# Forestry seeding quadcopter

**Who needs it**
- A reforestation contractor sows coated tree seed on burnt and cleared slopes that tractors cannot reach.
- Its own workshop builds and repairs the fleet: 30 aircraft a year.
- It is a middle-priced working machine. Cost matters, but less than a lost sowing day.

**What it must do**
- Carry 12 kg of pellets and fly for 0.2 hours fully loaded.
- Sow at a rate set in flight, up to 2 kg a minute, and stop sowing if the seeder loses power.
- Cover a strip at least 5 m wide from 5 m up.
- Handle pellets of about 5 mm, 0.67 kg per litre, with a 35° angle of repose.

**Limits**
- Mass with batteries, without seed: 22.9 kg.
- Supply: 44.4 V nominal, to suit the chargers in use. Rated power in loaded hover: 4.8 kW.
- With rotors turning, it stays within a 2.5 m circle, because it starts from forest tracks.
- For transport, it comes apart by hand into loads that each fit a truck bed of 1.0 × 1.0 m under a 0.9 m cover.

**In the field**
- Wind to 10 m/s, 0 to 35 °C, sun, dust and light rain.
- Stands safely on a 15° slope, full or empty.
- Survives a fully loaded landing at 1.5 m/s.
- At least 80 mm of clearance over stubble when standing on level ground.
- Seed and batteries are changed without tools.
- Propellers, landing gear and metering parts are changed on site with hand tools.

The designer's answer:

**1. Lift: the largest propellers that the track allows**

The brief allows 22.9 + 12 = 34.9 kg at take-off, or 86 N a rotor. My tally of the finished parts is heavier, 37.3 kg or 91 N a rotor, so I size for 94 N in hover and about twice that for control.

I choose 840 mm propellers on a 1,414 mm motor diagonal. The tips sweep a 2,258 mm circle and pass about 160 mm apart.
- At 34.9 kg these need about 4.25 kW. With 700 mm propellers, power rises by 840/700 to 5.1 kW, over the rating.
- With 950 mm propellers and the same gap, the circle is 1.414 × 1,110 + 950 = 2,520 mm, which is too wide.

**2. Motors and packs**

| Drive | Needs | Has |
|---|---|---|
| Rotor, hover | 3.7 N m at 2,760 rpm | 8 N m rated |
| Rotor, full thrust (200 N) | 7.9 N m at 4,000 rpm | 8 rated, 10.5 peak |
| Spreader | about 0.27 N m at 800 rpm | 0.3 rated, 0.5 peak |
| Cell wheel | to be measured | 2.5 rated, 4 peak |

Full thrust takes 7.9 / 0.083 = 95 A in the motor, within the controller's 100 A. Hover at 94 N a rotor, or 38.3 kg, takes 4 × 3.7 N m × 289 rad/s = 4.3 kW at the shafts, or about 110 A and 4.9 kW from the packs at 88 % efficiency. Two 16 Ah packs would bring the aircraft to just that weight, and so over the rated 4.8 kW. Two of 14 Ah save 1 kg, and hover takes 110 × (37.3 / 38.3)^1.5 = 106 A. Used to 80 %, they last 22.4 / 106 h = 12.7 minutes. One pack would last about 7.5, even with the other's 3.95 kg saved.

Two elastic straps press the packs on their pads. Alone they would not hold the packs upside down, and a loose pack could fall or cut the power. So a third strap, of inelastic webbing, runs over both packs through their carrying loops, with a cam buckle worked by hand.

A retaining ring keeps each rotor in its bearings. A single screw there would rely on thread locker alone; the ring can't unscrew, and full thrust puts only 200 N / 9 mm² = 22 MPa on its groove.

**3. A hub that rocks**

In a 10 m/s wind the advancing blade meets 95 m/s at 70 % radius and the retreating one 75. Their lifts differ by about 22 N at 0.29 m, or 6 N m, which a rigid hub would put into mast and boom at every turn. So each hub teeters 4° either way on a 6 mm pin, against a rubber ring. With the cap above it and that pin removed, the whole propeller comes off.

Each blade pulls an estimated 3 kN at full speed. The two 4 mm hub plates of 7075 share it: a mean stress of at most 1,500 / (10.4 × 4) = 36 MPa, beside the lower plate's middle hole.

**4. Booms that fold round the body**

Rigid booms leave a square of 1,000 mm between motor axes plus a 106 mm bell, too wide for the truck. I hinge each boom at a corner of the body, offset like a pinwheel, and swing it 88° to lie along the next side. With the blades folded back, the aircraft fits a circle of about 0.88 m.

Four separate boom locks could be forgotten one at a time. Instead, four links tie the booms to one ring, which turns 61°, and two sprung latches drop in behind it. A rotor's 8 N m, and the 5 N m that its 3° cant adds at full thrust, put about 130 N into its link, on a 100 mm lever. Neighbouring rotors turn opposite ways, so these forces largely cancel in the ring.

Booms are 45/42 mm carbon tube. At the root's mouth, 200 N × 0.34 m / 2,157 mm³ makes 32 MPa. The bore, not strength, sets the size: it takes the 28 mm wide motor controller. An aluminium sled carries the controller's heat into the motor mount, which stands in the rotor's wash.

**5. A shallow, deep-webbed body**

At the hinge the boom's moment is 200 × 0.461 = 92 N m. Two 1.5 mm sheets of 7075, 56.5 mm apart, take it as a pair of 1.6 kN forces. Milled hinge blocks and four trusses keep the sheets apart and carry the payload's isolators outward.

**6. A hopper that hangs plumb**

The aircraft leans when it holds against wind. The hopper's end walls slope at 45°; fixed to an aircraft leaning 14°, one would drop to 31°, below the pellets' 35°, and seed would stay behind. So the hopper swings on two ball bearings, 14° each way to rubber stops, with oil dampers. It takes an estimated 19 litres through the filler even on its stop; 12 kg needs 18.

**7. Metering that shuts itself**

A sliding gate's flow varies with tilt, and without a return spring it stays open if power fails. A cell wheel counts volume, and a stopped wheel closes the throat. Twelve pockets of 8 mm radius over 72 mm hold about 85 cm³ a turn. Four fifths full, 26 rpm gives 1.2 kg a minute and 60 rpm gives 2.7. Below it, a four-armed spreader of 406 mm throws at 17 m/s at 800 rpm.

**8. Legs on the seeder, aircraft on top**

The whole machine is 1.06 m high, over the truck's limit. The legs therefore belong to the seeder, which stands alone for filling, 0.78 m high. The aircraft grips its 32 mm spigot with a cam lever. A lock screw enters the spigot, so an opened cam cannot drop the load.

The feet stand on 740 × 620 mm. A loaded landing at 1.5 m/s puts an estimated 165 N m on an elbow: 165,000 / 766 mm³ = 215 MPa. That would leave little margin in 6061, so the elbows are of 7075, which yields at about twice as much. The 18 mm carbon legs have a liner over their top 300 mm, where I expect 400 MPa. Just below it some 60 % of the moment is left on the bare tube: 99,000 / 215 mm³ = 460 MPa. That governs, so before release the liner must reach further down, or the tube's strength be shown to suffice.

**9. Making 30 a year**
- **Flat parts:** laser-cut 7075 and 6061; tapped edges are drilled in jigs.
- **Hinge blocks, motor mounts, elbows:** milled 6061, the elbows 7075, with corners that a cutter can reach.
- **Shafts, pins, motor bases and bells:** turned. The rotor shaft's seats are cut in one chucking, and so are the bell's for shaft and magnets, so that they run true.
- **Side covers, hopper corners, meter housing, spreader:** printed ASA, which stands sunlight. Moulds would not pay at 30 sets.
- **Blades:** injection-moulded PA6-GF30. At 240 a year, and with matched weight essential, moulds are worth having.
- **Hopper:** bent PC panels, a vacuum-formed PP lid and sawn aluminium tubes.
- **Bought:** carbon tubes, frameless motor sets, controllers, packs, gear motors, bearings, dampers, webbing, feet and all electronics but the power, lamp and seeder boards.

**10. Leads across the hinges**

Two 10 mm² leads and a signal cable pass each hinge through a slit grommet and the open middle of the knuckle, beside the pin. Heavy leads bolt to one power board under a hatch. A plug on each boom frees its motor. The seeder needs one cable with a plug at each end.

**11. Assembly and service**
1. Build the lower plate with blocks, walls, payload mount and trusses; fit the electronics.
2. Close the motors on the bench, build the booms, pin them in and bolt on their leads.
3. Fit the upper plate with ring and latches, then pack leads, hatch, links and battery tray.
4. Build head frame, meter and hopper; hang the hopper and add the legs.
5. Clamp the aircraft on; fit propellers, packs and straps.

In service, two thumb screws hold the meter's back cover; the wheel comes out behind it once the belt and pulley are off. A wing screw and a brace clamp hold each leg.

**12. Check against the brief**

| Target | Verdict |
|---|---|
| 12 kg of seed | Met for lift: 800 N is 2.2 times the loaded weight. Not shown for volume: the estimated 19 litres pass the 18 needed by only 6 %, which a trial fill must settle |
| 0.2 h loaded | To be tested; 12.7 minutes by calculation, so close that a loaded hover must confirm it; on cold days the packs have to be kept warm until take-off |
| 22.9 kg without seed | **Missed:** about 25.3 kg, even with the lighter packs; 9.6 kg of seed keeps take-off within 34.9 kg. Will the buyer accept the 2.4 kg too much? |
| 44.4 V | Met |
| 4.8 kW | To be tested; 4.9 × (37.3 / 38.3)^1.5 = 4.7 kW by calculation with 12 kg of seed, so close that a loaded hover must confirm it |
| 2 kg a minute | To be tested; 44 rpm by calculation, if the pockets fill to four fifths and the wheel's torque, not yet measured, stays within 2.5 N m. The autopilot sets the rate in flight |
| Stops without power | Met: the wheel closes the throat |
| 5 m strip | To be tested |
| 2.5 m circle | Met: 2.26 m |
| Truck bed | Met: aircraft 0.88 m across and 0.33 high; seeder 0.83 m long and 0.78 high |
| 15° slope | Met: tipping needs a centre of mass 310 / tan 15° = 1,157 mm up, above the whole machine |
| 80 mm clearance | Met: 105 mm |
| 1.5 m/s landing | To be tested; the elbows' 7075 yields at about twice their 215 MPa, but the legs' 460 MPa below their liners has to be resolved first |
| Wind and temperature | To be tested; controllers should run about 34 K above the air in hover |
| Sun | Not shown: ASA stands it, but UV-stabilised grades have yet to be specified for the PC panels, PP lid and PA6 blades |
| Dust and light rain | To be tested; the port covers have no gaskets yet, and need them |
| Tool-free seed and battery change | Met: swinging flap, straps undone by hand, hand plugs |
| Repairs with hand tools | Met for propellers, legs and meter; the elbows are glued, so one is changed together with its cross tube |
| Middle price | Not costed; parts and workshop hours have to be priced |

Still open:
- The links are not preloaded, so the motors keep about 2 mm of play; flights at full thrust must show whether the latches need a preload.
- The lift circuit has no fuse, since a blown one would drop the aircraft. A short circuit could then start a fire: does the buyer agree to that risk?
- Rotor screws are right-handed and rely on thread locker; if a vibration run loosens any, they need wedge-locking washers.

design.py (build123d, millimetres) builds the pieces and their assembly, and ends with product, the parts list, where each made piece names the folder of its shop programs. Part 1 of 5:

FILE: design.py
"""Forestry seeding quadcopter: a folding heavy-lift aircraft with a swinging hopper, cell wheel and spreader."""

from functools import cache
from math import acos, asin, atan2, copysign, cos, degrees, dist, hypot, pi, radians, sin, sqrt, tan

from build123d import *


PITCH = {2.5: 0.45, 3: 0.5, 4: 0.7, 5: 0.8, 6: 1}  # ISO 261 coarse threads
CLEAR = {2.5: 2.9, 3: 3.4, 4: 4.5, 5: 5.5, 6: 6.6}  # ISO 273 clearance holes
PILOT, SMALL_PILOT = 2.3, 1.7  # for 2.9 and 2.2 tapping screws
INSERT_D, INSERT_L = 5, 8  # M4 heat-set insert
THREAD_L = 10  # of the blind M4 threads in trusses and sleds
BOND, BEARING_BOND = 0.1, 0.03  # play of a bonded seat, and of a ball bearing bonded into a bored one
PRINT_FIT = 0.2  # play of a printed socket
DOWEL_D, DOWEL_HOLE, DOWEL_L = 3, 3.1, 6  # the pins that clock bonded joints
SIDES = (1, -1)
CORNERS = [(1, 1), (-1, 1), (-1, -1), (1, -1)]
UP, DOWN = (0, 0, 1), (0, 0, -1)

# Body: x runs along the first boom, z from the underside
BODY_Z, BODY_TURN, BODY_HALF, BODY_H, PLATE_T = 829, -30, 198, 58, 1.5
ROOM_H = BODY_H - 2 * PLATE_T
LOBE = [(170, -BODY_HALF), (200, -205), (244, -205), (244, -168), (BODY_HALF, -146)]
HINGE_X, HINGE_Y, HINGE_PIN_D, HINGE_PLAY, FOLD = 222, -183, 10, 0.05, 88
HINGE_PIN_L = ROOM_H + PLATE_T  # it ends flush with the lower plate
WALL_OUT, WALL_T, BLOCK_END, LUG_T, LUG_R = 196, 8, -70, 6, 13
BLOCK_SCREWS = [(WALL_OUT - WALL_T / 2, y) for y in (-188, -152, -106)]
PORT_Y, PORT_D, RIB_DEPTH = HINGE_Y + 10, 20, 6.5
ARM_LEADS = [(6, 4.7), (6, -4.7), (3, 0)]  # diameter and height in the port of plus and minus (10 mm2) and signal
CORNER_START, CORNER_T, CORNER_WEB = 150, 10, 3
CORNER_SCREWS, COVER_END_SCREWS = [(157, -190), (180, -190)], [(CORNER_START - 5, s * 21) for s in SIDES]
COVER_X, COVER_OUT, COVER_T = (CORNER_START + BLOCK_END) / 2, 193.5, 2.4
COVER_L, TAB_X, TAB_L = CORNER_START - BLOCK_END - 0.6, 60, 24
DOOR_X, DOOR_L, DOOR_H, DOOR_T, DOOR_SCREW_X = 54, 107, 38, 3, 43
HATCH_D, HATCH_T, HATCH_Z, HATCH_SCREW_R, ACCESS_D = 206, 1, 1.2, 97, 180
TRUSS_ANGLE, TRUSS_T, TRUSS_IN, TRUSS_OUT, TRUSS_LOWER_SCREWS, TRUSS_UPPER_SCREWS = -30, 6, 93, 213, (97, 153, 209), (111, 209)

# Folding ring, links and latches: heights from the top of the body
RING_IN, RING_OUT, RING_T, RING_Z = 162, 184, 5, 2
RING_PIN_R, RING_PIN_ANGLE = 176, 17
GUIDE_R, GUIDE_D, GUIDE_FLANGE, GUIDE_H = 164, 16, 24, 6.7
LINK_X, LINK_Z, LINK_D = 127, 17, 6
EYE_T, EYE_L, EYE_SOCKET, POST_D = 9, 26, 15, 6
LATCH_ANGLE, LATCH_L, LATCH_W, LATCH_H, LATCH_Z, LATCH_EYE, LATCH_SWING = 297, 64, 8, 15, 1, 6, 20
SPRING_WIRE, SPRING_R, SPRING_PITCH, SPRING_BEND_R, SPRING_LEG, SPRING_Z, ARBOR_H = 1.2, 5, 1.3, 2, 11, 8.2, 6.9
LATCH_X = RING_OUT + LATCH_W / 2

# Booms and pods: x along the boom, from the hinge or from the motor's axis
BOOM_D, BOOM_BORE, BOOM_L, BOOM_REACH, DIHEDRAL, CANT = 45, 42, 470, 461, 5, 3
POD_X, MOUNT_HALF = BOOM_REACH / cos(radians(DIHEDRAL)), 45
BOOM_START = POD_X + MOUNT_HALF - BOOM_L
ROOT_D, ROOT_L, KNUCKLE_H, KNUCKLE_X, ROOT_FLOOR, ROOT_DRAIN_X = 49, 123, 40.8, 15, 17, 24
CANT_DOWEL_XS = (72, 88)  # the first pair of holes lines up at the cant of hand 1, the second at that of hand -1
COLLAR_X, COLLAR_W, COLLAR_SCREW_Y, COLLAR_LUG, COLLAR_POST = 130, 14, -29, 6, 2
MOUNT_D, MOUNT_W, MOUNT_TOP = 50, 42, 38
CLAMP_XS, CLAMP_Z, CLAMP_HALF, SLIT = (-35, 0, 35), -30, 8, 2
SIDE_SCREW_Y, DRAIN_XS, DRAIN_Z = 24.5, (-31, 32), 28
SLED_L, SLED_T, SLED_WEB, PASTE, DRIVER_SIZE, DRIVER_SCREWS = 50, 8, 3, 0.03, (70, 28, 10.5), [(18, 0), (-18, 0)]
WINDOW_XS, BRIDGE_Z, CAP_SCREWS, CAP_SEAT, CAP_SPIGOT = (-33, 30), 27, [(14, 25), (-14, 25)], 49, 6
SLEEVE_X, SLEEVE_L = -118, 45
PHASE_D, PHASE_PITCH, PHASE_BEND, PHASE_PLUG = 6, 6.2, 19, (13, 21, 8)  # 10 mm2 leads, and each half of their connector
PHASE_RISE = [(-66, 32.5), (-56, 38), (-47, 43), (-42, 47.5), (-38, 53)]  # bedded in neutral silicone on the mount's edge, clear of the bell's rim
CAP_END, LAMP_X, LAMP_Z, LENS_W, LAMP_BOARD = 63, 56, 2, 31, 25
LAMP_HOLES = [(-9, 0), (9, 0)]

# Motors and hubs: z along the rotor's axis, from the boom's
BASE_D, BASE_WALL, BASE_HUB_D, BASE_FLOOR, BASE_TOP, BASE_BOLT_R, BASE_PILOT = 66, 1.5, 32.5, 41, 77, 23, (36, 1.5)
BASE_SCREWS = [(a * BASE_BOLT_R / sqrt(2), b * BASE_BOLT_R / sqrt(2)) for a, b in CORNERS]
BEARINGS = {"6001": (12, 17.1, 28, 8), "608": (8, 12.5, 22, 7), "6805": (25, 28.8, 37, 7)}  # bore, inner ring, outside, width; all are sealed, 2RS
ROTOR_BEARING_Z, SHAFT_HOLLOW_D, SHAFT_HOLLOW_END = (42, 69), 8, 59
SHAFT_RING, SHAFT_END = (11.5, 15.2, 1), 39.5  # groove, outside and thickness of a DIN 471 ring for a 12 mm shaft
STATOR_D, STATOR_Z, STATOR_H, SLOTS, POLES, AIR_GAP = 94, 57, 18, 24, 28, 0.5
BELL_D, BELL_BORE, BELL_Z, BELL_FLOOR, BELL_RIM, BELL_TOP = 105, 102, 49, 79, 87, 92
BELL_SEAT_D, BELL_RECESS_D, BELL_RECESS_Z, BELL_HUB_D, VENT_R, SPOKE_W = 12, 18, 88, 37, 40, 8
BELL_POCKETS = [(99, 6.5), (68, 8)]  # diameter and depth
MAST_D, MAST_FLANGE_D, MAST_FLANGE_Z, MAST_BOLT_R, MAST_FLATS, MAST_TOP, STEM_D = 19, 37, 95, 14, 13.5, 150, 10
MAST_FOOT_D, MAST_FOOT_Z, FLUTE_D = 25, 113, 8.5
MAST_HOLLOW_D, MAST_HOLLOW_END = 13, 119
HUB_Z, HUB_GAP, HUB_PLATE_T, TEETER = 132, 14, 4, 4
HUB_HALF = HUB_GAP / 2 + HUB_PLATE_T
CHEEK_L, CHEEK_T, CHEEK_Y, CHEEK_SCREW_X, HUB_W = 34, 8, 11.85, 12, 31
TEETER_SHOULDER, TEETER_WASHER_T = 35, 1.6
BUMPER_T, BUMPER_SQUEEZE, CAP_TOP, BLADE_BOLT_HOLE = 4, 0.4, 155, 6.03
BOLT_SHOULDER, BOLT_THREAD = 20, 9.5  # ISO 7379; the shoulder ends inside the lower plate, so the nut sets the blade's friction
BLADE_BOLT_X, BLADE_ROOT_D, BLADE_ROOT_T, BLADE_BUSH_D, BLADE_LEAD, BLADE_LAG = 41, 32, 12, 16, 113.3, 105.9
TANG_D, TANG_T, TANG_L, TANG_TIP_D, TANG_ANGLE, TANG_HOLES = 24, 3, 27, 9, 8, [(14.5, 7), (23.5, 5)]
ROTOR_ANGLES, ROTOR_HANDS = (-9, -10, -114, 104), (1, -1, 1, -1)  # hand 1 turns anticlockwise from above
# One 840 mm propeller lifts 94 N at 2760 rpm and 3.7 N m, and 200 N at 4000 rpm and 7.9 N m; each blade then pulls 3 kN
BLADE_ROWS = [  # from the bolt: leading and trailing edge, thickness, heights of both edges, camber
    (0, 13, -13, 10, 0, 0, 0), (15, 15, -16, 9, 0.3, -0.3, 0), (35, 20, -30, 6, 3, -8, 1), (65, 27, -46, 5.4, 7, -17, 3),
    (110, 28, -45, 4.7, 7.5, -12.5, 4), (170, 26, -41, 4, 8, -6.5, 4), (240, 22, -35, 3.3, 9, -0.5, 3.3),
    (310, 16, -28, 2.6, 11.5, 5, 2.4), (355, 8, -22, 2, 12.8, 9.2, 1.4), (379, -5, -15, 1.4, 13, 12, 0)]
CAMBER_LEAD = 0.35  # brings the camber's crest forward: the lift's moment then outweighs the camber's, and the blade loses no pitch under load

# Battery deck: x towards the tail, z from the top of the body
TRAY_L, TRAY_W, TRAY_Z, TRESTLE_Y, TRESTLE_T, TRESTLE_FOOT_X, TRESTLE_TOP_X = 244, 338, 34.5, 40, 6, 121, 80
TRAY_TOP = TRAY_Z + PLATE_T
RAIL_T, RAIL_H, RAIL_SCREW_XS = 5, 17, (-117, 0, 117)
RAIL_Y = (TRAY_W - RAIL_T) / 2
PAD_T, PAD_YS = 4, (-140, -27, 27, 140)
BAR_X, BAR_H, BAR_TOOTH_H, BAR_SCREW_YS = 111, 7, 23, (-150, -25, 25, 150)
PACK_L, PACK_W, PACK_H, PACK_Y, OUTLET_L = 215, 163, 80, 82, 24
PACK_Z = TRAY_TOP + PAD_T
STRAP_X, STRAP_W, STRAP_T, STRAP_R, STRAP_END, BUTTON_Z = 35, 15, 3, 5, 29, 43
STRAP_HOLES, STRAP_HOLE_D, STRAP_WAIST = (BUTTON_Z, 56, 69), 5, 86
WEB_T, WEB_END, WEB_SCREW_Z, WEB_TAIL = 2, 37, 49, 92  # the webbing strap's thickness, and heights of its fixed end, screws and free end
BUCKLE_Z, BUCKLE_BAR = 62, 3  # underside and thickness of the buckle's bar
GPS_X, GPS_Y, GPS_Z = -182, -52, TRAY_Z + 7
GPS_SCREWS = [(-117.5, GPS_Y + s * 12) for s in SIDES]
CAMERA_AT, CAMERA_W, CAMERA_TILT, CAMERA_SCREWS = (-231, 0, 48), 28, 15, [(-207, 8), (-207, -8)]
DECK_LEADS = [(-195, 0), (-195, -24)]  # camera and satellite receiver
ANTENNA_AT, ANTENNA_H = (178, -174), 152
INLETS, INLET_SIZE, INLET_SCREW, INLET_DEPTH, PACK_LEAD_D, POLE_PITCH = [(161, 134), (133, 164)], (28, 15), 19, 19, 10, 12

# Inside and under the body
POWER_BOARD, POWER_HOLE_XY, POWER_Z, POWER_T, TERMINAL_HOLE, LUG_PALM, LUG_NECK = 120, 53, 34, 3.2, 6.9, 1.5, 9
ARM_PADS, AUX_PADS = [(46, -16), (46, -32)], [(-50, -20), (24, -44)]  # on the board, which lies square to the trusses
PACK_TERMINALS = [(x, (k - 2) * POLE_PITCH) for k, x in enumerate((20, -8, 24, -4))]  # along the body's axes; staggered, to keep the bare lugs of opposite poles apart
PACK_POLES = ("plus", "minus") * 2  # both sockets are wired alike, so either pack fits either
PILOT_AT, CONVERTER_AT, CONVERTER_SCREW, RECEIVER_AT = (-140, 0), (140, -10), 24, (10, -150)
RECEIVER_SIZE = (78, 30, 15)
RADIO_AT, RADIO_SCREW, OUTLET_AT = (134, 78), 16, (170, 127)
BOBBIN_R, BOBBIN_D, BOBBIN_H, BOBBIN_NECK, BOBBIN_BORE, ISOLATOR_T = 76, 25, 12, 14, 8, 4
ISOLATOR_Z = PLATE_T + BOBBIN_H
FINGER_Z = ISOLATOR_Z + ISOLATOR_T + BOBBIN_H + 2
CONE_D, CONE_TIP_D, CONE_END, CONE_FLOOR, CONE_BOLT_R = 88, 38, -37, 5, 49
RELEASE_D, RELEASE_H, RELEASE_WEB, RELEASE_BOLT_R, SPIGOT_D = 46, 28, 7, 10, 32
RELEASE_Z = BODY_Z + CONE_END - RELEASE_H
DRAW_X, DRAW_Z, DRAW_LUG, CAM_R, CAM_THROW, LEVER_H, LEVER_SWING = -32, 11, 8, 7, 1, 18, 100.4
SLIT_SAW_D, FORK = 100, 6.2
CAM_PAST, RELEASE_DOWEL = 20, (19.2, 0)  # degrees beyond dead centre, and the pin that turns the lock screw's hole to it
CAM_CENTRE = (CAM_THROW * sin(radians(CAM_PAST)), CAM_THROW * cos(radians(CAM_PAST)))
CAM_Y = -DRAW_LUG - CAM_R - CAM_CENTRE[1]

# Head frame and legs
HEAD_Z, HEAD_X, HEAD_Y, CROSS_D, CROSS_L, SPINE_D, BARREL_D = 736, 98, 208, 27, 172, 30, 31
CROSS_BORE, FLANGE_DOWEL_Z = 24.2, 15  # the cross tube is reamed, which leaves the elbows a glue gap
ELBOW_D, ELBOW_R, ELBOW_PLUG, ELBOW_HOLLOW, ELBOW_SEAT_D, LEG_SEAT_D = 24, 15.5, 52, 19.5, 18.03, 18.25  # a brace clamp's seat is reamed 23/32 inch
HEAD_PLATE_Y, HEAD_PLATE_T, FLANGE_T, TEE_SCREW = 169, 6, 5, 15.5
HEAD_FACE = HEAD_PLATE_Y + HEAD_PLATE_T
SADDLE_X, SADDLE_W, SADDLE_SCREWS, HEAD_SCREW_Y = 70.5, 28, [(-7.5, -19.5), (7.5, -19.5)], 194
WING_SCREWS = [(SADDLE_X + x, z) for x, z in SADDLE_SCREWS]
FOOT_X, FOOT_Y, FOOT_D, LEG_D, LEG_START, LEG_SOCKET, LEG_SCREW_AT = 370, 310, 40, 18, 11, 52, 24
LEG_BORE, LINER_BORE, LINER_L = 16, 13, 300
LEG_COLLAR_D, WING_SEAT = 28, 16
BRACE_D, BRACE_ZS, BRACE_START, PINCH_X, PINCH_Z, PINCH_HALF = 16, (373, 325), 12, 16, 22, 5.1
LEG_RUN = Vector(FOOT_X - HEAD_X, FOOT_Y - HEAD_Y, FOOT_D / 2 - HEAD_Z)
LEG_WAY = LEG_RUN.normalized()
LEG_OUT = (Vector(1, 0, 0) - LEG_WAY * LEG_WAY.X).normalized()
LEG_BEND = degrees(acos(LEG_WAY.X))
LEG_LEAN = Vector(0, -LEG_WAY.Y, -LEG_WAY.Z).normalized()  # up the plane of one side's legs
BUFFER_X, BUFFER_Z, BUFFER_D, BUFFER_H = 70, -26, 10, 10

# Hopper: z along its centreline, from the pivot
PIVOT_Z, HOPPER_TILT, AXLE_THREAD = 674, 6, 22
RIM_X, RIM_Y, EDGE_D, EDGE_WALL, SOCKET_D, SIDE_SLOPE = 402, 186, 14, 0.8, 19, 20  # the ends slope 45 degrees
LEAN = tan(radians(SIDE_SLOPE))
SIDE_OUT, SIDE_DOWN, EDGE_DOWN = Vector(0, 1, -LEAN).normalized(), Vector(0, -LEAN, -1).normalized(), Vector(-1, -LEAN, -1).normalized()
NODE_GAP, END_GAP, BOSS_GAP, CORNER_PIN, BOSS_PIN, PIN_SEAT, PIN_L = 32, 12, 24, 60, 45, 9, 22
BOSS_D, BOSS_IN, BOSS_OUT, BOSS_ARM, BOSS_BOLT_R, BOSS_COVER_T = 56, -10, 8, 56, 23, 2
PANEL_X, PANEL_Y, PANEL_T, PANEL_TOP, PANEL_END = 388, 163, 0.8, 9, -299
PANEL_BEND_R, FLANGE_W, FLANGE_GAPS = 2, 22, (6, 24)
PANEL_BEND = degrees(acos(sin(radians(SIDE_SLOPE)) / sqrt(2)))
PANEL_GAP = (RIM_Y - PANEL_Y) * SIDE_OUT.Y
PANEL_BOLT = Vector(-50, 0, 0) + SIDE_DOWN * 24  # from a corner of the rim
LID_Z, LID_T, LID_SCREW_XS = 10, 1, (-3, -19)
BEAD_PITCH, BEAD_W, BEAD_L, BEAD_H = 70, 20, 286, 6
LEDGE_L, LEDGE_W, RIVET_Y, RIVET_D = 710, 16, 155, 4  # the side panels' top flanges
LID_RIVETS = [(a * x, b * RIVET_Y) for b in SIDES for a in SIDES for x in (35, 175, 315)]
BATTEN_START, BATTEN_L = 45, 200  # along a strut
FILLER_X, FILLER_D, FLAP_ARM, FLAP_CATCH, FLAP_T = 105, 120, 74, 62, 1.2  # 19 l, or 12.7 kg, pour in even with the hopper on its buffer
DAMPER_TOP, DAMPER_FOOT, DAMPER_Y = (24, 22), (120, 22), 160  # 93 to 134 between the eyes, and 88 to 139 with a buffer half squeezed
THROAT_TOP, THROAT_END, THROAT_X, THROAT_Y = -287, -322, 58, 35
EDGE_END, EDGE_PIN, STRUT_END, STRUT_PIN = 455, 416, 334, 319  # along the tubes, from the rim
METER_SCREWS, METER_SCREW_Z = [(a * 45, b * 63.5) for a, b in CORNERS], -317

# Meter and spreader
METER_Z, DRUM_R, DRUM_HALF, METER_WALL, METER_TOP_HALF, NECK_HALF, NECK_END = -406, 74, 70, 2.8, 61, 36, -531
CHAMBER_R, METER_SEAT_R = DRUM_R - METER_WALL, (BEARINGS["608"][2] + BEARING_BOND) / 2
WHEEL_R, SEGMENT_L, SEGMENTS, CELLS, CELL_R, CHEEK_GAP = 70.5, 24, 3, 12, 8, 36.4
WHEEL_SEAT, MOTOR_SHAFT_D, SHAFT_FLAT = (8.08, 6.08), 8, 3  # the wheel's bore and its width across flats
WALL_POSTS, WALL_POST_Y, FRONT_BEARING_Y = [(50, 10), (-50, 22), (0, 52)], -44, -47
COVER_SCREWS, BACK_T = [(50, 61), (-50, 61)], 3
MOTOR_PLATE_D, MOTOR_PLATE_T, NEMA_17, GEARMOTOR_L = 76, 4, 31, 46
MOTOR_PLATE_SCREWS, GEARMOTOR_SCREWS = [(30, 0), (-30, 0)], [(a * NEMA_17 / 2, b * NEMA_17 / 2) for a, b in CORNERS]
AGITATOR_AT, AGITATOR_ARMS, PULLEY_Y, PULLEY_R, BELT_D = (20, -309), [(-24, -35), (0, 0), (24, 35)], 96, 13, 4
WIPER_LEAN, WIPER_L, WIPER_HELD, WIPER_T, WIPER_STRIP_T, WIPER_SCREWS = 35, 29, 18, 2, 1.5, [(12, 20), (12, -20)]
BOX_Z, BOX_L, BOX_W, BOX_H, BOX_WALL, BOX_LID_T = -354.5, 120, 55, 32, 2.4, 2.4
BOX_LID_SCREWS, BOX_SCREWS = [(a * 55, b * 22.5) for a, b in CORNERS], [(30, 21), (-30, 21)]
SEEDER_BOARD, SEEDER_HOLES, SEEDER_BOARD_Z, BOARD_T = (88, 38), [(a * 40, b * 15) for a, b in CORNERS], 8, 1.6
BOX_LEADS = [(-32, 22), (0, 22)]  # of the spreader motor and the gearmotor
PLUG_WAY, WALL_LEAD = 14, (-56, 6)  # each hole on their way lets their plugs through
BOX_INLET, BOX_INLET_DROOP = (66, -8, 20), 35
POD_END, SPIN_MOTOR_D, SPIN_MOTOR_L, SPIN_PLATE_T, SPIN_BOLT_X, SPIN_PLATE_Y = -543, 32, 44, 2, 13, 26
SPREADER_Z, SPREADER_ANGLE, DISH, DISC_T, DISC_R, VANE_R, SPIN_SHAFT_END = -559, -1, 8, 2.5, 170, 205, -563
VANE_T, VANE_SCREWS = 2.5, [(95, 5.5), (150, 5.5)]
LAYER_STEP = 0.08  # how far the layers stand out of the disc's sloping arms


def polar(r, angle):
    return r * cos(radians(angle)), r * sin(radians(angle))


def turn(point, angle):
    return polar(hypot(*point), degrees(atan2(point[1], point[0])) + angle)


def all_round(points):
    return [turn(p, 90 * k) for k in range(4) for p in points]


def mirrored(v, a, b):
    return Vector(a * v.X, b * v.Y, v.Z)


def bearing_to(a, b):
    return degrees(atan2(b[1] - a[1], b[0] - a[0]))


# The fold is a four-bar linkage: body, ring, link, boom
RING_PIN, BOOM_PIN = polar(RING_PIN_R, RING_PIN_ANGLE), (HINGE_X + LINK_X, HINGE_Y)
LINK_L = dist(RING_PIN, BOOM_PIN)
FOLDED_PIN = (HINGE_X + polar(LINK_X, FOLD)[0], HINGE_Y + polar(LINK_X, FOLD)[1])
FOLDED_R = hypot(*FOLDED_PIN)
RING_TRAVEL = bearing_to((0, 0), FOLDED_PIN) - RING_PIN_ANGLE + degrees(acos((FOLDED_R**2 + RING_PIN_R**2 - LINK_L**2) / (2 * FOLDED_R * RING_PIN_R)))
GUIDE_ANGLE = RING_PIN_ANGLE - 45 + RING_TRAVEL / 2
LATCH_PIVOT = turn((LATCH_X, LATCH_L), LATCH_ANGLE)
LATCH_STOP = tuple(Vector(LATCH_PIVOT) + Vector(turn((LATCH_W / 2 + 3.5, -31), LATCH_ANGLE + LATCH_SWING)))[:2]

PACK_PADS = [turn(at, -TRUSS_ANGLE) for at in PACK_TERMINALS]
CONE_SCREWS = all_round([polar(CONE_BOLT_R, s * 10) for s in SIDES])

# The hopper swings until its rim meets a buffer
BUFFER_EDGE = (BUFFER_X + BUFFER_D / 2, HEAD_Z + BUFFER_Z - BUFFER_H - PIVOT_Z)
SWING = bearing_to((0, 0), BUFFER_EDGE) - degrees(asin(EDGE_D / 2 / hypot(*BUFFER_EDGE)))


# ---------------------------------------------------------------- features


def rod(a, b, d, mode=Mode.ADD):
    """A cylinder from a to b, in the part being built."""
    a, b = Vector(a), Vector(b)
    with Locations(Plane((a + b) / 2, z_dir=b - a)):
        Cylinder(d / 2, (b - a).length, mode=mode)


def bore(a, b, d):
    rod(a, b, d, Mode.SUBTRACT)


def block(xs, ys, zs, mode=Mode.ADD):
    with Locations(tuple(sum(span) / 2 for span in (xs, ys, zs))):
        Box(*(abs(b - a) for a, b in (xs, ys, zs)), mode=mode)


def tapped(at, way, size, depth):
    """A blind thread, with its core hole two pitches deeper."""
    at, way = Vector(at), Vector(way)
    bore(at, at + way * depth, size)
    bore(at, at + way * (depth + 2 * PITCH[size]), size - PITCH[size])


def holes(points, d):
    """Round holes in the sketch being built."""
    with Locations(*points):
        Circle(d / 2, mode=Mode.SUBTRACT)


def outline(points, radius=0):
    """A polygon that faces up, with rounded corners."""
    area = sum(a[0] * b[1] - a[1] * b[0] for a, b in zip(points, [*points[1:], points[0]]))
    with BuildSketch() as sketch:
        Polygon(*(points if area > 0 else points[::-1]), align=None)
        if radius:
            fillet(sketch.vertices(), radius)
    return sketch.sketch


def turned(points, axis=Axis.Z):
    """Revolves a profile of (radius, place along the axis)."""
    revolve(Plane.XZ * outline(points if axis == Axis.Z else [p[::-1] for p in points]), axis)


def ribbed(left, right, half, rib=2):
    """The four pockets that leave an X of ribs between left and right."""
    mid, rise = (left + right) / 2, rib * half * 2 / (right - left)
    with BuildSketch() as pockets:
        for s, edge in zip(SIDES, (right, left)):
            add(outline([(mid + s * rib, 0), (edge, half - rise), (edge, rise - half)], 2.2))
            add(outline([(mid, s * rise), (right - rib, s * half), (left + rib, s * half)], 2.2))
    return pockets.sketch


def on(point, way=UP):
    """A place whose z points along way."""
    return Plane(Vector(point), z_dir=Vector(way)).location


# ---------------------------------------------------------------- standard parts


@cache
def make_tube(d, inside, length):
    with BuildPart() as part:
        with BuildSketch():
            Circle(d / 2)
            if inside:
                Circle(inside / 2, mode=Mode.SUBTRACT)
        extrude(amount=length)
    return part.part


@cache
def make_screw(size, length, head="button"):
    """ISO 7380 button, ISO 4762 cap, ISO 7379 shoulder, ISO 7049 pan or DIN 653 knurled head."""
    d, h, key = {"button": {3: (5.7, 1.65, 2), 4: (7.6, 2.2, 2.5), 5: (9.5, 2.75, 3), 6: (10.5, 3.3, 4)},
                 "cap": {2.5: (4.5, 2.5, 2), 3: (5.5, 3, 2.5), 4: (7, 4, 3)}, "shoulder": {6: (10, 4.5, 3)},
                 "pan": {2.2: (4.2, 1.8, 1.5), 2.9: (5.5, 2.4, 2)}, "knurled": {4: (16, 3.5, 0), 5: (20, 4, 0)}}[head][size]
    with BuildPart() as part:
        crown = {"button": [(1, 0.2), (0.85, 0.65), (0.6, 1)], "pan": [(1, 0.5), (0.9, 0.85), (0.65, 1)]}.get(head, [(1, 0.9), (0.92, 1)])
        turned([(0, 0), (d / 2, 0), *[(r * d / 2, z * h) for r, z in crown], (0, h)])
        rod((0, 0, 0), (0, 0, -length), size)
        if key:
            with BuildSketch(Plane.XY.offset(h)):
                RegularPolygon(key / 2, 6, major_radius=False)
            extrude(amount=-0.55 * h, mode=Mode.SUBTRACT)
    return part.part


@cache
def make_nut(size):
    """ISO 10511 lock nut; from M6 a thin panel nut."""
    flats, h, top = {3: (5.5, 2.4, 4), 4: (7, 3.2, 5), 5: (8, 4.7, 6.2), 6: (10, 3.2, 3.2), 12: (17, 3, 3)}[size]
    with BuildPart() as part:
        with BuildSketch():
            RegularPolygon(flats / 2, 6, major_radius=False)
        extrude(amount=h)
        rod((0, 0, 0), (0, 0, top), 0.88 * flats)
        bore((0, 0, 0), (0, 0, top), size)
    return part.part


def make_inner_ring(number):
    inside, ring, _, width = BEARINGS[number]
    return make_tube(ring, inside, width)


def make_outer_ring(number):
    _, ring, outside, width = BEARINGS[number]
    return make_tube(outside, ring + 0.6, width)


def make_retaining_ring():
    with BuildPart() as part:
        with BuildSketch():
            Circle(5.5)
            holes([(0, 0)], 5)
            Rectangle(6, 4.1, align=(Align.MIN, Align.CENTER), mode=Mode.SUBTRACT)
        extrude(amount=0.7)
    return part.part


def make_flanged_bush(d, flange, length):
    """A polymer bush with a wall and a flange of 1 mm."""
    r, end = d / 2 + 0.02, 1 - length
    with BuildPart() as part:
        turned([(r, end), (r + 0.7, end), (r + 1, end + 0.5), (r + 1, 0), (flange / 2, 0), (flange / 2, 1), (r, 1)])
    return part.part


def make_shoulder_screw(shoulder):
    with BuildPart() as part:
        add(make_screw(6, shoulder, "shoulder"))
        rod((0, 0, 0), (0, 0, -shoulder - BOLT_THREAD), 5)
    return part.part


def make_eye_bolt():
    with BuildPart() as part:
        Cylinder(6, 6)
        rod((0, 0, 0), (0, 32, 0), 5)
        Cylinder(2.515, 6, mode=Mode.SUBTRACT)
    return part.part


def make_wing_screw():
    with BuildPart() as part:
        turned([(0, -10), (1.5, -10), (1.5, 0), (3.5, 0), (3, 5), (0, 5)])
        extrude(Plane.XZ * outline([(-3, 1), (3, 1), (11, 7), (8, 12), (0, 4), (-8, 12), (-11, 7)], 1.5), 1, both=True)
    return part.part


# ---------------------------------------------------------------- body


def body_outline():
    """What both body plates share."""
    with BuildSketch() as sketch:
        add(outline(all_round(LOBE), 16))
        holes(all_round([*BLOCK_SCREWS, *CORNER_SCREWS]), CLEAR[4])
        with PolarLocations(0, 4), Locations(*[(COVER_X + s * TAB_X, COVER_T / 2 - COVER_OUT) for s in SIDES]):
            Rectangle(TAB_L + 0.4, COVER_T + 0.3, mode=Mode.SUBTRACT)
    return sketch.sketch


def make_lower_plate():
    with BuildPart() as part:
        with BuildSketch():
            add(body_outline())
            holes([(0, 0)], CONE_D + 8)
            holes(all_round([(HINGE_X, HINGE_Y)]), HINGE_PIN_D + 0.3)  # a hinge pin is drawn out through it to change a boom
            holes(all_round([polar(r, TRUSS_ANGLE) for r in (BOBBIN_R, *TRUSS_LOWER_SCREWS)]), CLEAR[4])
            holes(all_round([turn((POWER_HOLE_XY, POWER_HOLE_XY), TRUSS_ANGLE)]), CLEAR[3])
            holes([OUTLET_AT], 12.3)
            holes([RADIO_AT], 7)
            with Locations(CONVERTER_AT):
                holes([(s * CONVERTER_SCREW, s * CONVERTER_SCREW) for s in SIDES], CLEAR[3])
            with Locations(RADIO_AT):
                holes([turn((0, s * RADIO_SCREW), -BODY_TURN) for s in SIDES], CLEAR[3])
        extrude(amount=PLATE_T)
    return part.part


def make_upper_plate():
    with BuildPart() as part:
        with BuildSketch():
            add(body_outline())
            holes([(0, 0)], ACCESS_D)
            holes(all_round([(HINGE_X, HINGE_Y)]), CLEAR[5])
            holes(all_round([polar(r, TRUSS_ANGLE) for r in (HATCH_SCREW_R, *TRUSS_UPPER_SCREWS)]), CLEAR[4])
            holes(all_round([polar(GUIDE_R, GUIDE_ANGLE)]), CLEAR[4])
            with PolarLocations(0, 2):
                holes([LATCH_PIVOT, LATCH_STOP], CLEAR[4])
                holes([turn((LATCH_X, LATCH_L + SPRING_LEG), LATCH_ANGLE)], SPRING_WIRE + 0.4)
            feet = [(a * TRESTLE_FOOT_X, b * TRESTLE_Y) for a, b in CORNERS]
            holes([turn(p, -BODY_TURN) for p in feet + CAMERA_SCREWS], CLEAR[3])
            holes([ANTENNA_AT], CLEAR[6])
            holes([turn(p, -BODY_TURN) for p in DECK_LEADS], 7)
            with Locations(*INLETS):
                Rectangle(INLET_SIZE[0] + 0.4, INLET_SIZE[1] + 0.4, mode=Mode.SUBTRACT)
                holes([(s * INLET_SCREW, 0) for s in SIDES], CLEAR[3])
        extrude(amount=PLATE_T)
    return part.part


def make_hatch(thickness=HATCH_T, opening=0):
    with BuildPart() as part:
        with BuildSketch():
            Circle(HATCH_D / 2)
            holes(all_round([polar(HATCH_SCREW_R, TRUSS_ANGLE)]), CLEAR[4])
            if opening:
                holes([(0, 0)], opening)
        extrude(amount=thickness)
    return part.part


def make_hatch_gasket():
    return make_hatch(HATCH_Z + 0.3, ACCESS_D + 2)


TRUSS_THREADS = [(BOBBIN_R, FINGER_Z, 1), *[(x, PLATE_T, 1) for x in TRUSS_LOWER_SCREWS], *[(x, BODY_H - PLATE_T, -1) for x in (HATCH_SCREW_R, *TRUSS_UPPER_SCREWS)]]


def make_body_truss():
    """Ties both plates into one beam from a hinge block to an isolator, which its finger overhangs"""
    low, high = PLATE_T, BODY_H - PLATE_T
    windows = [[(101, 4), (149, 4), (149, 9), (116, 42), (101, 42)], [(115, 54), (115, 49), (149, 15), (158, 15), (205, 49), (205, 54)],
               [(157, 4), (205, 4), (205, 44), (157, 9)]]
    with BuildPart() as part:
        with BuildSketch():
            add(outline([(TRUSS_IN, low), (TRUSS_OUT, low), (TRUSS_OUT, high), (TRUSS_IN, high), (BOBBIN_R - 5, 44), (BOBBIN_R - 5, FINGER_Z), (TRUSS_IN, FINGER_Z)], 1))
            for window in windows:
                add(outline(window, 2), mode=Mode.SUBTRACT)
        extrude(amount=TRUSS_T)
        for x, z, up in TRUSS_THREADS:
            tapped((x, z, TRUSS_T / 2), (0, up, 0), 4, THREAD_L)
    return part.part


def make_hinge_block():
    """A ribbed wall with the fork for a boom; z from the middle of the body."""
    half, inner = ROOM_H / 2, WALL_OUT - WALL_T
    with BuildPart() as part:
        with BuildSketch() as plan:
            add(outline([(inner, -WALL_OUT), (HINGE_X, -WALL_OUT), (HINGE_X, HINGE_Y + LUG_R), (WALL_OUT, HINGE_Y + LUG_R), (WALL_OUT, BLOCK_END), (inner, BLOCK_END)]))
            fillet(plan.vertices().sort_by_distance((WALL_OUT, HINGE_Y + LUG_R, 0))[0], 8)
            with Locations((HINGE_X, HINGE_Y)):
                Circle(LUG_R)
            holes([(HINGE_X, HINGE_Y)], HINGE_PIN_D)
        extrude(amount=half, both=True)
        block((WALL_OUT, HINGE_X + LUG_R), (-WALL_OUT, BLOCK_END), (LUG_T - half, half - LUG_T), Mode.SUBTRACT)
        with BuildSketch(Plane.YZ.offset(WALL_OUT)):
            add(ribbed(-146, -111, half - 4))
            add(outline([(-101, 19), (-101, -23), (-77, -23)], 2.2))
            add(outline([(-98, 23), (-74, 23), (-74, -19)], 2.2))
        extrude(amount=-RIB_DEPTH, mode=Mode.SUBTRACT)
        bore((inner, PORT_Y, 0), (WALL_OUT, PORT_Y, 0), PORT_D)
        for x, y in BLOCK_SCREWS:
            for s in SIDES:
                tapped((x, y, s * half), (0, 0, -s), 4, 10)
    return part.part


def make_corner_wall():
    half, end = ROOM_H / 2, WALL_OUT - WALL_T
    with BuildPart() as part:
        block((CORNER_START, end), (-WALL_OUT, CORNER_T - WALL_OUT), (-half, half))
        extrude(Plane.XZ.offset(WALL_OUT) * ribbed(CORNER_START + 3, end - 2, half - 4), -2, mode=Mode.SUBTRACT)
        with BuildSketch(Plane.XZ.offset(WALL_OUT - CORNER_WEB)), Locations(((CORNER_START + end) / 2, 0)):
            RectangleRounded(33, 28, 5.5)
        extrude(amount=-CORNER_T, mode=Mode.SUBTRACT)
        with BuildSketch(Plane.XZ.offset(WALL_OUT - CORNER_T)):  # for the side cover's screws
            with Locations((CORNER_START, 0)):
                Rectangle(9, ROOM_H, align=(Align.MAX, Align.CENTER))
                RectangleRounded(20, 34, 5.5, align=(Align.MAX, Align.CENTER), mode=Mode.SUBTRACT)
            holes(COVER_END_SCREWS, 3)
        extrude(amount=COVER_OUT - COVER_T - WALL_OUT + CORNER_T)
        for x, y in CORNER_SCREWS:
            for s in SIDES:
                tapped((x, y, s * half), (0, 0, -s), 4, 10)
    return part.part


def door_outline():
    tip, flank, half = DOOR_L / 2, DOOR_L / 2 - 20, DOOR_H / 2
    return outline([(tip, 0), (flank, half), (-flank, half), (-tip, 0), (-flank, -half), (flank, -half)], 5)


def make_side_cover():
    """Its tabs stand in slots of both plates; z points out of the body."""
    with BuildPart() as part:
        with BuildSketch():
            Rectangle(COVER_L, ROOM_H)
            with GridLocations(2 * TAB_X, 0, 2, 1):
                Rectangle(TAB_L, BODY_H)
            with GridLocations(2 * DOOR_X, 0, 2, 1):
                RectangleRounded(70, 28, 6, mode=Mode.SUBTRACT)  # service ports
            holes([(x - COVER_X, z) for x, z in COVER_END_SCREWS], CLEAR[3])
        extrude(amount=-COVER_T)
        with BuildSketch():  # the seam of the frame round both port covers
            for grow, mode in ((4, Mode.ADD), (2.5, Mode.SUBTRACT)):
                seam = offset(door_outline(), grow, mode=Mode.PRIVATE)
                with GridLocations(2 * DOOR_X, 0, 2, 1):
                    add(seam, mode=mode)
        extrude(amount=-0.8, mode=Mode.SUBTRACT)
        with BuildSketch():
            with Locations((-5, 0)), GridLocations(0, ROOM_H - 2, 1, 2):
                Rectangle(COVER_L - 10, 2)
            with GridLocations(2 * DOOR_X, 0, 2, 1), GridLocations(2 * DOOR_SCREW_X, 0, 2, 1):
                Circle(3.5)
        extrude(amount=-7)
        with GridLocations(2 * DOOR_X, 0, 2, 1), GridLocations(2 * DOOR_SCREW_X, 0, 2, 1):
            Hole(PILOT / 2)
    return part.part


def make_port_cover():
    with BuildPart() as part:
        extrude(door_outline(), DOOR_T)
        chamfer(part.edges().group_by(Axis.Z)[-1], 2)
        with BuildSketch():
            RectangleRounded(72, 30, 6)
        extrude(amount=DOOR_T - 1.4, mode=Mode.SUBTRACT)
        with Locations((0, 0, DOOR_T)), GridLocations(2 * DOOR_SCREW_X, 0, 2, 1):
            CounterBoreHole(CLEAR[3] / 2, 3.2, 1)
    return part.part


def make_pillar(d, length, size):
    """A hinge pin or board pillar, tapped at both ends"""
    with BuildPart() as part:
        rod((0, 0, 0), (0, 0, length), d)
        chamfer(part.edges().filter_by(GeomType.CIRCLE), 0.4)
        tapped((0, 0, 0), UP, size, size + 6)
        tapped((0, 0, length), DOWN, size, size + 6)
    return part.part


def make_hinge_pin():
    with BuildPart() as part:
        add(make_pillar(HINGE_PIN_D - HINGE_PLAY, HINGE_PIN_L, 5))
        Hole((5 - PITCH[5]) / 2)
    return part.part


def make_board_pillar():
    return make_pillar(6, POWER_Z - PLATE_T, 3)


# ---------------------------------------------------------------- folding gear


def make_fold_ring():
    """Its four notches run on the guides, and their ends are the stops; the latches stand behind its two lugs."""
    with BuildPart() as part:
        with BuildSketch():
            Circle(RING_OUT)
            with PolarLocations(RING_OUT, 2, LATCH_ANGLE), Locations((0, -6)):
                RectangleRounded(15, 12, 1)
            Circle(RING_IN, mode=Mode.SUBTRACT)
            for k in range(4):
                with BuildLine(mode=Mode.PRIVATE) as path:
                    CenterArc((0, 0), GUIDE_R, GUIDE_ANGLE - RING_TRAVEL + 90 * k, RING_TRAVEL)
                SlotArc(path.wire(), GUIDE_D + 0.3, mode=Mode.SUBTRACT)
            holes(all_round([RING_PIN]), 4)
        extrude(amount=RING_T)
    return part.part


def make_ring_guide():
    hole, run = CLEAR[4] / 2, RING_T + 0.2
    with BuildPart() as part:
        turned([(hole, 0), (GUIDE_D / 2, 0), (GUIDE_D / 2, run), (GUIDE_FLANGE / 2, run), (GUIDE_FLANGE / 2, GUIDE_H), (hole, GUIDE_H)])
    return part.part


def make_guide_washer():
    return make_tube(GUIDE_FLANGE, CLEAR[4], RING_Z)


# Heights of foot and journal
RING_POST_H, BOOM_POST_H, LATCH_POST_H = (LINK_Z - RING_Z - RING_T, EYE_T + 0.2), (COLLAR_POST, EYE_T + 0.2), (LATCH_Z, LATCH_EYE + 0.2)
POST_R = POST_D / 2 - 0.05


def make_post(foot, journal, r=POST_R):
    """A sleeve that an M4 screw draws down; an eye turns on it."""
    top = foot + journal
    with BuildPart() as part:
        turned([(2.1, 0), (5, 0), (5, foot), (r, foot), (r, top - 0.3), (POST_R - 0.3, top), (2.1, top)])
    return part.part


def make_ring_post():
    return make_post(*RING_POST_H)


def make_boom_post():
    return make_post(*BOOM_POST_H)


def make_latch_post():
    """Its screw has 0.35 of play each way, which sets the latch close behind the ring's lug."""
    return make_post(*LATCH_POST_H)


def make_link_eye():
    with BuildPart() as part:
        with BuildSketch():
            Circle(6)
            add(outline([(0, -6), (EYE_L, -4.5), (EYE_L, 4.5), (0, 6)]))
            holes([(0, 0)], POST_D)
        extrude(amount=EYE_T)
        bore((EYE_L - EYE_SOCKET, 0, EYE_T / 2), (EYE_L, 0, EYE_T / 2), LINK_D + BOND)
    return part.part


def make_latch():
    """A strut from its pivot to the ring's lug; its nose is an arc about the pivot, so the lug's push can't turn it.
    It rides over the lug as the booms open, and its spring drops it in behind."""
    with BuildPart() as part:
        with BuildSketch() as plan:
            Circle(5.5)
            Rectangle(LATCH_W, LATCH_L, align=(Align.CENTER, Align.MAX))
            fillet(plan.vertices().filter_by_position(Axis.Y, -5, -1), 3.5)
            Circle(LATCH_L, mode=Mode.INTERSECT)
            holes([(0, 0)], POST_D)
            holes([(0, -SPRING_LEG)], SPRING_WIRE + 0.3)
        extrude(amount=LATCH_H)
        block((-7, 7), (-SPRING_LEG - 2, 7), (LATCH_EYE, LATCH_H), Mode.SUBTRACT)
        with BuildSketch(Plane.YZ), Locations((-38.5, LATCH_H / 2)), GridLocations(16, 0, 3, 1):
            RectangleRounded(13.5, 7.5, 2.2)
        extrude(amount=LATCH_W, both=True, mode=Mode.SUBTRACT)
    return part.part


SPRING_LEAD = degrees(acos(SPRING_R / SPRING_LEG))  # from a hook round to where its leg meets the coil
SPRING_TURNS, SPRING_PRELOAD, SPRING_ENDS = 3.5 - SPRING_LEAD / 180, 30, (-4, LATCH_Z + 1)


def make_latch_spring():
    """Hooked into the upper plate and the latch, and wound up by its preload: it presses the nose shut with 1.5 N"""
    coil = Wire([Edge.make_helix(SPRING_PITCH, SPRING_PITCH * SPRING_TURNS, SPRING_R)]).moved(Pos(0, 0, SPRING_Z) * Rot(0, 0, 90 + SPRING_LEAD))
    low, high = Vector(0, SPRING_LEG, (coil @ 0).Z), Vector(0, -SPRING_LEG, (coil @ 1).Z)
    with BuildPart() as part:
        with BuildLine() as path:
            FilletPolyline((low.X, low.Y, SPRING_ENDS[0]), low, coil @ 0, radius=SPRING_BEND_R)
            add(coil)
            FilletPolyline(coil @ 1, high, (high.X, high.Y, SPRING_ENDS[1]), radius=SPRING_BEND_R)
        with BuildSketch(Plane.XY.offset(SPRING_ENDS[0])), Locations((low.X, low.Y)):
            Circle(SPRING_WIRE / 2)
        sweep(path=path.wire())
    return part.part


def make_spring_arbor():
    """Carries the spring's coil, and keeps the latch on its post"""
    with BuildPart() as part:
        turned([(2.1, 0), (3.9, 0), (3.9, ARBOR_H - 0.8), (5.5, ARBOR_H - 0.8), (5.5, ARBOR_H), (2.1, ARBOR_H)])
    return part.part


# ---------------------------------------------------------------- booms and pods

LEVEL = Plane(Rot(0, DIHEDRAL, 0))  # the hinge's and the motor's plane, seen from the boom
ROOT_OUTSIDE = [(0, -16), (ROOT_D / 2, -16), (ROOT_D / 2, ROOT_L)]
ROOT_INSIDE = [(BOOM_D / 2 + 0.5, ROOT_L), ((BOOM_D + BOND) / 2, ROOT_L - 0.5), ((BOOM_D + BOND) / 2, BOOM_START), (BOOM_BORE / 2, BOOM_START),
               (BOOM_BORE / 2, ROOT_FLOOR + 5), (BOOM_BORE / 2 - 5, ROOT_FLOOR), (0, ROOT_FLOOR)]


def root_plan():
    with BuildSketch() as plan:
        add(outline([(-13, -10), (21, -27), (130, -27), (130, 27), (21, 27), (-13, 10)]))
        fillet(plan.vertices().group_by(Axis.X)[0], 12)
    return plan.sketch


def root_windows():
    with BuildSketch() as windows, Locations((60, 0), (101, 0)):
        RectangleRounded(32, 30, 6)
    return windows.sketch


def root_gap():
    """It parts the knuckle into two eyes and opens into the socket: the leads run through it beside the pin, clear of every edge"""
    with BuildSketch() as gap:
        RectangleRounded(46, 20, 5.5)
    return gap.sketch


def make_boom_root():
    with BuildPart() as part:
        turned(ROOT_OUTSIDE + ROOT_INSIDE, Axis.X)
        extrude(LEVEL * root_plan(), 40, both=True, mode=Mode.INTERSECT)
        with Locations(LEVEL):
            for s in SIDES:
                block((-20, KNUCKLE_X), (-30, 30), (s * KNUCKLE_H / 2, s * 40), Mode.SUBTRACT)
            Cylinder(6, 60, mode=Mode.SUBTRACT)
            bore((ROOT_DRAIN_X, 0, 0), (ROOT_DRAIN_X, 0, -30), 3)  # lets rain out
        for x in CANT_DOWEL_XS:
            bore((x, 0, 0), (x, 0, ROOT_D), DOWEL_HOLE)
        for opening in (root_windows(), root_gap()):
            extrude(Plane.XZ * opening, 30, both=True, mode=Mode.SUBTRACT)
    return part.part


def make_boom():
    """Built about the motor's axis."""
    with BuildPart() as part:
        with BuildSketch(Plane.YZ.offset(MOUNT_HALF)):
            Circle(BOOM_D / 2)
            holes([(0, 0)], BOOM_BORE)
        extrude(amount=-BOOM_L)
        with BuildSketch(Plane.XZ):
            RectangleRounded(SLED_L + 3, SLED_T + 0.4, 1.5)  # the sled's flanks reach the motor mount through these
        extrude(amount=30, both=True, mode=Mode.SUBTRACT)
        with BuildSketch(), Locations((SLEEVE_X, 0)):
            RectangleRounded(PHASE_BEND + 1, 20, 2, align=(Align.MAX, Align.CENTER))  # for the phase leads
        extrude(amount=30, mode=Mode.SUBTRACT)
        for x, y in DRIVER_SCREWS:
            bore((x, y, 0), (x, y, -30), 7)  # for the controller's screws
        for x, hand in zip(CANT_DOWEL_XS, SIDES):
            bore((x - POD_X, 0, 0), (x - POD_X, *polar(30, 90 - CANT * hand)), DOWEL_HOLE)
    return part.part


COLLAR_SEAT = Pos(-COLLAR_X, 0, 0) * LEVEL.location * Pos(LINK_X, 0, BODY_H / 2 + LINK_Z - COLLAR_POST)

def make_link_collar():
    with BuildPart() as part:
        with BuildSketch(Plane.YZ) as face:
            Circle(ROOT_D / 2)
            Rectangle(12, 36, align=(Align.CENTER, Align.MIN))
            Rectangle(4 - COLLAR_SCREW_Y, 2 * COLLAR_LUG, align=(Align.MAX, Align.CENTER))
            fillet([v for v in face.vertices() if abs(hypot(v.X, v.Y) - ROOT_D / 2) < 0.01 and v.X < 20], 3.2)
            holes([(0, 0)], BOOM_D)
            Rectangle(40, SLIT, align=(Align.MAX, Align.CENTER), mode=Mode.SUBTRACT)
        extrude(amount=COLLAR_W / 2, both=True)
        split(bisect_by=Plane(COLLAR_SEAT), keep=Keep.BOTTOM)
        bore(COLLAR_SEAT.position, (COLLAR_SEAT * Pos(0, 0, -14)).position, 4)
        bore((0, COLLAR_SCREW_Y, 0), (0, COLLAR_SCREW_Y, 10), CLEAR[3])
        bore((0, COLLAR_SCREW_Y, 0), (0, COLLAR_SCREW_Y, -10), 3)
    return part.part


def mount_windows():
    """They lie under the motor"""
    with BuildSketch() as windows:
        RectangleRounded(24, 37, 5.5)
        with Locations(*[(x, 0) for x in WINDOW_XS]):
            RectangleRounded(19, 37, 5.5)
    return windows.sketch


def mount_trough():
    """It leaves four pillars for the motor's screws"""
    with BuildSketch() as trough:
        RectangleRounded(60, 21, 5.5)
    return trough.sketch


def make_motor_mount():
    """A slit clamp with a level deck for the motor."""
    keel, low = -MOUNT_D / 2, CLAMP_Z - 4.5
    with BuildPart() as part:
        with BuildSketch(Plane.YZ) as face:
            Circle(MOUNT_D / 2)
            Rectangle(MOUNT_W, 44, align=(Align.CENTER, Align.MIN))
            Rectangle(2 * CLAMP_HALF, -low, align=(Align.CENTER, Align.MAX))
            fillet([v for v in face.vertices() if abs(hypot(v.X, v.Y) - MOUNT_D / 2) < 0.01 and abs(v.Y) > 1], 5.2)
            holes([(0, 0)], BOOM_D)
            Rectangle(SLIT, 40, align=(Align.CENTER, Align.MAX), mode=Mode.SUBTRACT)
        extrude(amount=MOUNT_HALF, both=True)
        split(bisect_by=LEVEL.offset(MOUNT_TOP), keep=Keep.BOTTOM)
        with BuildSketch(Plane.XZ) as gaps:
            add(outline([(-60, keel), (60, keel), (60, -40), (-60, -40)]))
            for x in CLAMP_XS:
                add(outline([(x - 5.5, keel), (x + 5.5, keel), (x + 5.5, low), (x - 5.5, low)]), mode=Mode.SUBTRACT)
            fillet(gaps.vertices(), 4)
        extrude(amount=20, both=True, mode=Mode.SUBTRACT)
        extrude(LEVEL * mount_windows(), 50, mode=Mode.SUBTRACT)
        extrude(LEVEL.offset(BRIDGE_Z) * mount_trough(), 20, mode=Mode.SUBTRACT)
        bore(LEVEL.z_dir * (MOUNT_TOP - BASE_PILOT[1] - 0.5), LEVEL.z_dir * 50, BASE_PILOT[0])
        for x, y in BASE_SCREWS:
            tapped(LEVEL.from_local_coords((x, y, MOUNT_TOP)), -LEVEL.z_dir, 4, 11)
        for x in CLAMP_XS:
            bore((x, 0, CLAMP_Z), (x, -12, CLAMP_Z), CLEAR[3])
            bore((x, 0, CLAMP_Z), (x, 12, CLAMP_Z), 3)
        for y, z in CAP_SCREWS:
            bore((MOUNT_HALF, y, z), (WINDOW_XS[1], y, z), 3)
        for s in SIDES:
            bore((0, 0, 0), (0, s * 30, 0), CLEAR[4])
            bore((0, s * SIDE_SCREW_Y, 0), (0, s * 30, 0), 9)
            for x in DRAIN_XS:
                bore((x, s * 10, DRAIN_Z), (x, s * 30, DRAIN_Z), 7)
    return part.part


def sled_pockets():
    with BuildSketch() as pockets:
        RectangleRounded(SLED_L + 10, 40, 3.5)
        with GridLocations(0, 44, 1, 2):
            RectangleRounded(8, 25, 2, mode=Mode.SUBTRACT)
        fillet(pockets.vertices().filter_by_position(Axis.X, -5, 5).filter_by(lambda v: abs(v.Y) > 19), 3.5)
    return pockets.sketch


def make_controller_sled():
    """Leads the controller's heat through paste into the motor mount, which stands in the rotor's wash: 1.4 K/W, or 34 K in loaded hover"""
    with BuildPart() as part:
        with BuildSketch(Plane.YZ):
            Circle(BOOM_D / 2 - PASTE)
            Rectangle(BOOM_D, SLED_T, mode=Mode.INTERSECT)
        extrude(amount=SLED_L / 2, both=True)
        extrude(Plane.XY.offset(SLED_T / 2 - SLED_WEB) * sled_pockets(), -SLED_T, mode=Mode.SUBTRACT)
        with Locations(*DRIVER_SCREWS):
            Hole(CLEAR[3] / 2)
        for s in SIDES:
            tapped((0, s * BOOM_D / 2, 0), (0, -s, 0), 4, THREAD_L)
    return part.part


def make_unit(size, threads=(), thread=3):
    """A bought electronic unit in its case, with tapped holes underneath"""
    with BuildPart() as part:
        with BuildSketch():
            RectangleRounded(*size[:2], 3)
        extrude(amount=size[2])
        chamfer(part.edges().group_by(Axis.Z)[-1], 1)
        for x, y in threads:
            bore((x, y, 0), (x, y, 8), thread)
    return part.part


def make_sleeve():
    """Self-fusing tape, wound over the slot and the phase connector once the motor is plugged in."""
    half, top = PHASE_PLUG[1] / 2, BOOM_D / 2 + PHASE_PLUG[2]
    with BuildPart() as part:
        with BuildSketch(Plane.YZ):
            Circle(BOOM_D / 2 + 1)
            add(outline([(-20, 11), (20, 11), (half + 1, top + 1), (-half - 1, top + 1)], 2))
        extrude(amount=SLEEVE_L / 2, both=True)
        bore((-SLEEVE_L, 0, 0), (SLEEVE_L, 0, 0), BOOM_D + 0.04)
        block((-PHASE_BEND - 1, SLEEVE_L), (-half, half), (0, top), Mode.SUBTRACT)
    return part.part


def make_phase_connector(mode):
    """One half of a keyed bullet connector, mating at x = 0: the plug has the three pins, the socket their holes"""
    length, width, height = PHASE_PLUG
    with BuildPart() as part:
        with BuildSketch(Plane.YZ):
            RectangleRounded(width, height, 2)
        extrude(amount=length if mode == Mode.ADD else -length)
        for y in (-PHASE_PITCH, 0, PHASE_PITCH):
            rod((0, y, 0), (-8, y, 0), 5.5, mode)
    return part.part


def make_lead_guide():
    """Carries the three phase leads up to the motor."""
    with BuildPart() as part:
        with BuildSketch(Plane.YZ.offset(-MOUNT_HALF)):
            add(outline([(-17, 16), (17, 16), (17, 34), (-17, 34)]))
            holes([(0, 0)], BOOM_D + 0.04)
            with Locations((0, 33)):
                RectangleRounded(3 * PHASE_PITCH + 2, 17, 2, mode=Mode.SUBTRACT)
            with Locations((0, 27)), GridLocations(34, 5, 2, 2):
                Rectangle(4, 2, mode=Mode.SUBTRACT)
        extrude(amount=-27)
    return part.part


def make_pod_cap():
    with BuildPart() as part:
        for x, width, low, high, chin in ((MOUNT_HALF, 48, -25, 39, 22), (CAP_END, 41, -19, 37, 10)):
            with BuildSketch(Plane.YZ.offset(x)) as face:
                add(outline([(-width / 2, low), (width / 2, low), (width / 2 - 2, high), (2 - width / 2, high)]))
                fillet(face.vertices().group_by(Axis.Y)[0], chin)
                fillet(face.vertices().group_by(Axis.Y)[-1], 5)
        loft()
        rod((MOUNT_HALF - CAP_SPIGOT, 0, 0), (MOUNT_HALF, 0, 0), BOOM_BORE - PRINT_FIT)
        chamfer(part.edges().sort_by(Axis.X)[0], 0.6)
        bore((0, 0, 0), (LAMP_X - 5, 0, 0), BOOM_BORE - 4)
        with BuildSketch(Plane.YZ.offset(CAP_END)), Locations((0, LAMP_Z)):  # the face steps back round the lens's bezel
            Rectangle(60, 80)
            RectangleRounded(LENS_W + 5, LENS_W + 5, 8, mode=Mode.SUBTRACT)
        extrude(amount=-2, mode=Mode.SUBTRACT)
        with BuildSketch(Plane.YZ.offset(MOUNT_HALF)), Locations((0, 29)):
            RectangleRounded(17, 12, 4)
        extrude(amount=14, mode=Mode.SUBTRACT)
        for y, z in CAP_SCREWS:
            bore((MOUNT_HALF, y, z), (CAP_SEAT, y, z), CLEAR[3])
            bore((CAP_SEAT, y, z), (CAP_END, y, z), 6)
        with BuildSketch(Plane.YZ.offset(LAMP_X)), Locations((0, LAMP_Z)):
            RectangleRounded(LAMP_BOARD + 2, LAMP_BOARD + 2, 3)
        extrude(amount=10, mode=Mode.SUBTRACT)
        bore((0, 0, LAMP_Z - 7), (LAMP_X, 0, LAMP_Z - 7), 10)
        for y, _ in LAMP_HOLES:
            bore((0, y, LAMP_Z), (LAMP_X, y, LAMP_Z), SMALL_PILOT)
    return part.part


def make_lens():
    with BuildPart() as part:
        with BuildSketch():
            RectangleRounded(LENS_W, LENS_W, 6)
        extrude(amount=9)
        fillet(part.edges().group_by(Axis.Z)[-1], 3.5)
        with BuildSketch():
            RectangleRounded(LAMP_BOARD + 2 - PRINT_FIT, LAMP_BOARD + 2 - PRINT_FIT, 3)
        extrude(amount=-2)
        with BuildSketch(Plane.XY.offset(-2)):
            RectangleRounded(LAMP_BOARD - 1, LAMP_BOARD - 1, 3)
        extrude(amount=9, mode=Mode.SUBTRACT)
    return part.part


def make_board(length, width, thickness, screws, d):
    with BuildPart() as part:
        with BuildSketch():
            Rectangle(length, width)
            holes(screws, d)
        extrude(amount=thickness)
    return part.part


def make_lamp_board():
    return make_board(LAMP_BOARD, LAMP_BOARD, BOARD_T, LAMP_HOLES, 2.7)


def make_power_board():
    with BuildPart() as part:
        add(make_board(POWER_BOARD, POWER_BOARD, POWER_T, all_round([(POWER_HOLE_XY, POWER_HOLE_XY)]), 3.2))
        with Locations(*PACK_PADS, *all_round(ARM_PADS)):
            Hole(TERMINAL_HOLE / 2)
    return part.part


def make_terminal_nut():
    with BuildPart() as part:
        turned([(2.5, -1.5), (TERMINAL_HOLE / 2, -1.5), (TERMINAL_HOLE / 2, 0), (4.75, 0), (4.75, 3), (2.5, 3)])
    return part.part


def make_lug(d):
    """An M5 ring lug, crimped on a lead of this diameter"""
    with BuildPart() as part:
        with BuildSketch():
            Circle(d / 2 + 2)
            Rectangle(LUG_NECK + 2, d, align=(Align.MIN, Align.CENTER))
            holes([(0, 0)], 5.3)
        extrude(amount=LUG_PALM)
        rod((LUG_NECK, 0, d / 2 + 0.3), (LUG_NECK + 10, 0, d / 2 + 0.3), d)
    return part.part


def make_seeder_board():
    return make_board(*SEEDER_BOARD, BOARD_T, SEEDER_HOLES, 2.7)


# ---------------------------------------------------------------- motors and propellers

BASE_FOOT, BASE_PILOT_R = MOUNT_TOP - BASE_PILOT[1], BASE_PILOT[0] / 2 - 0.03
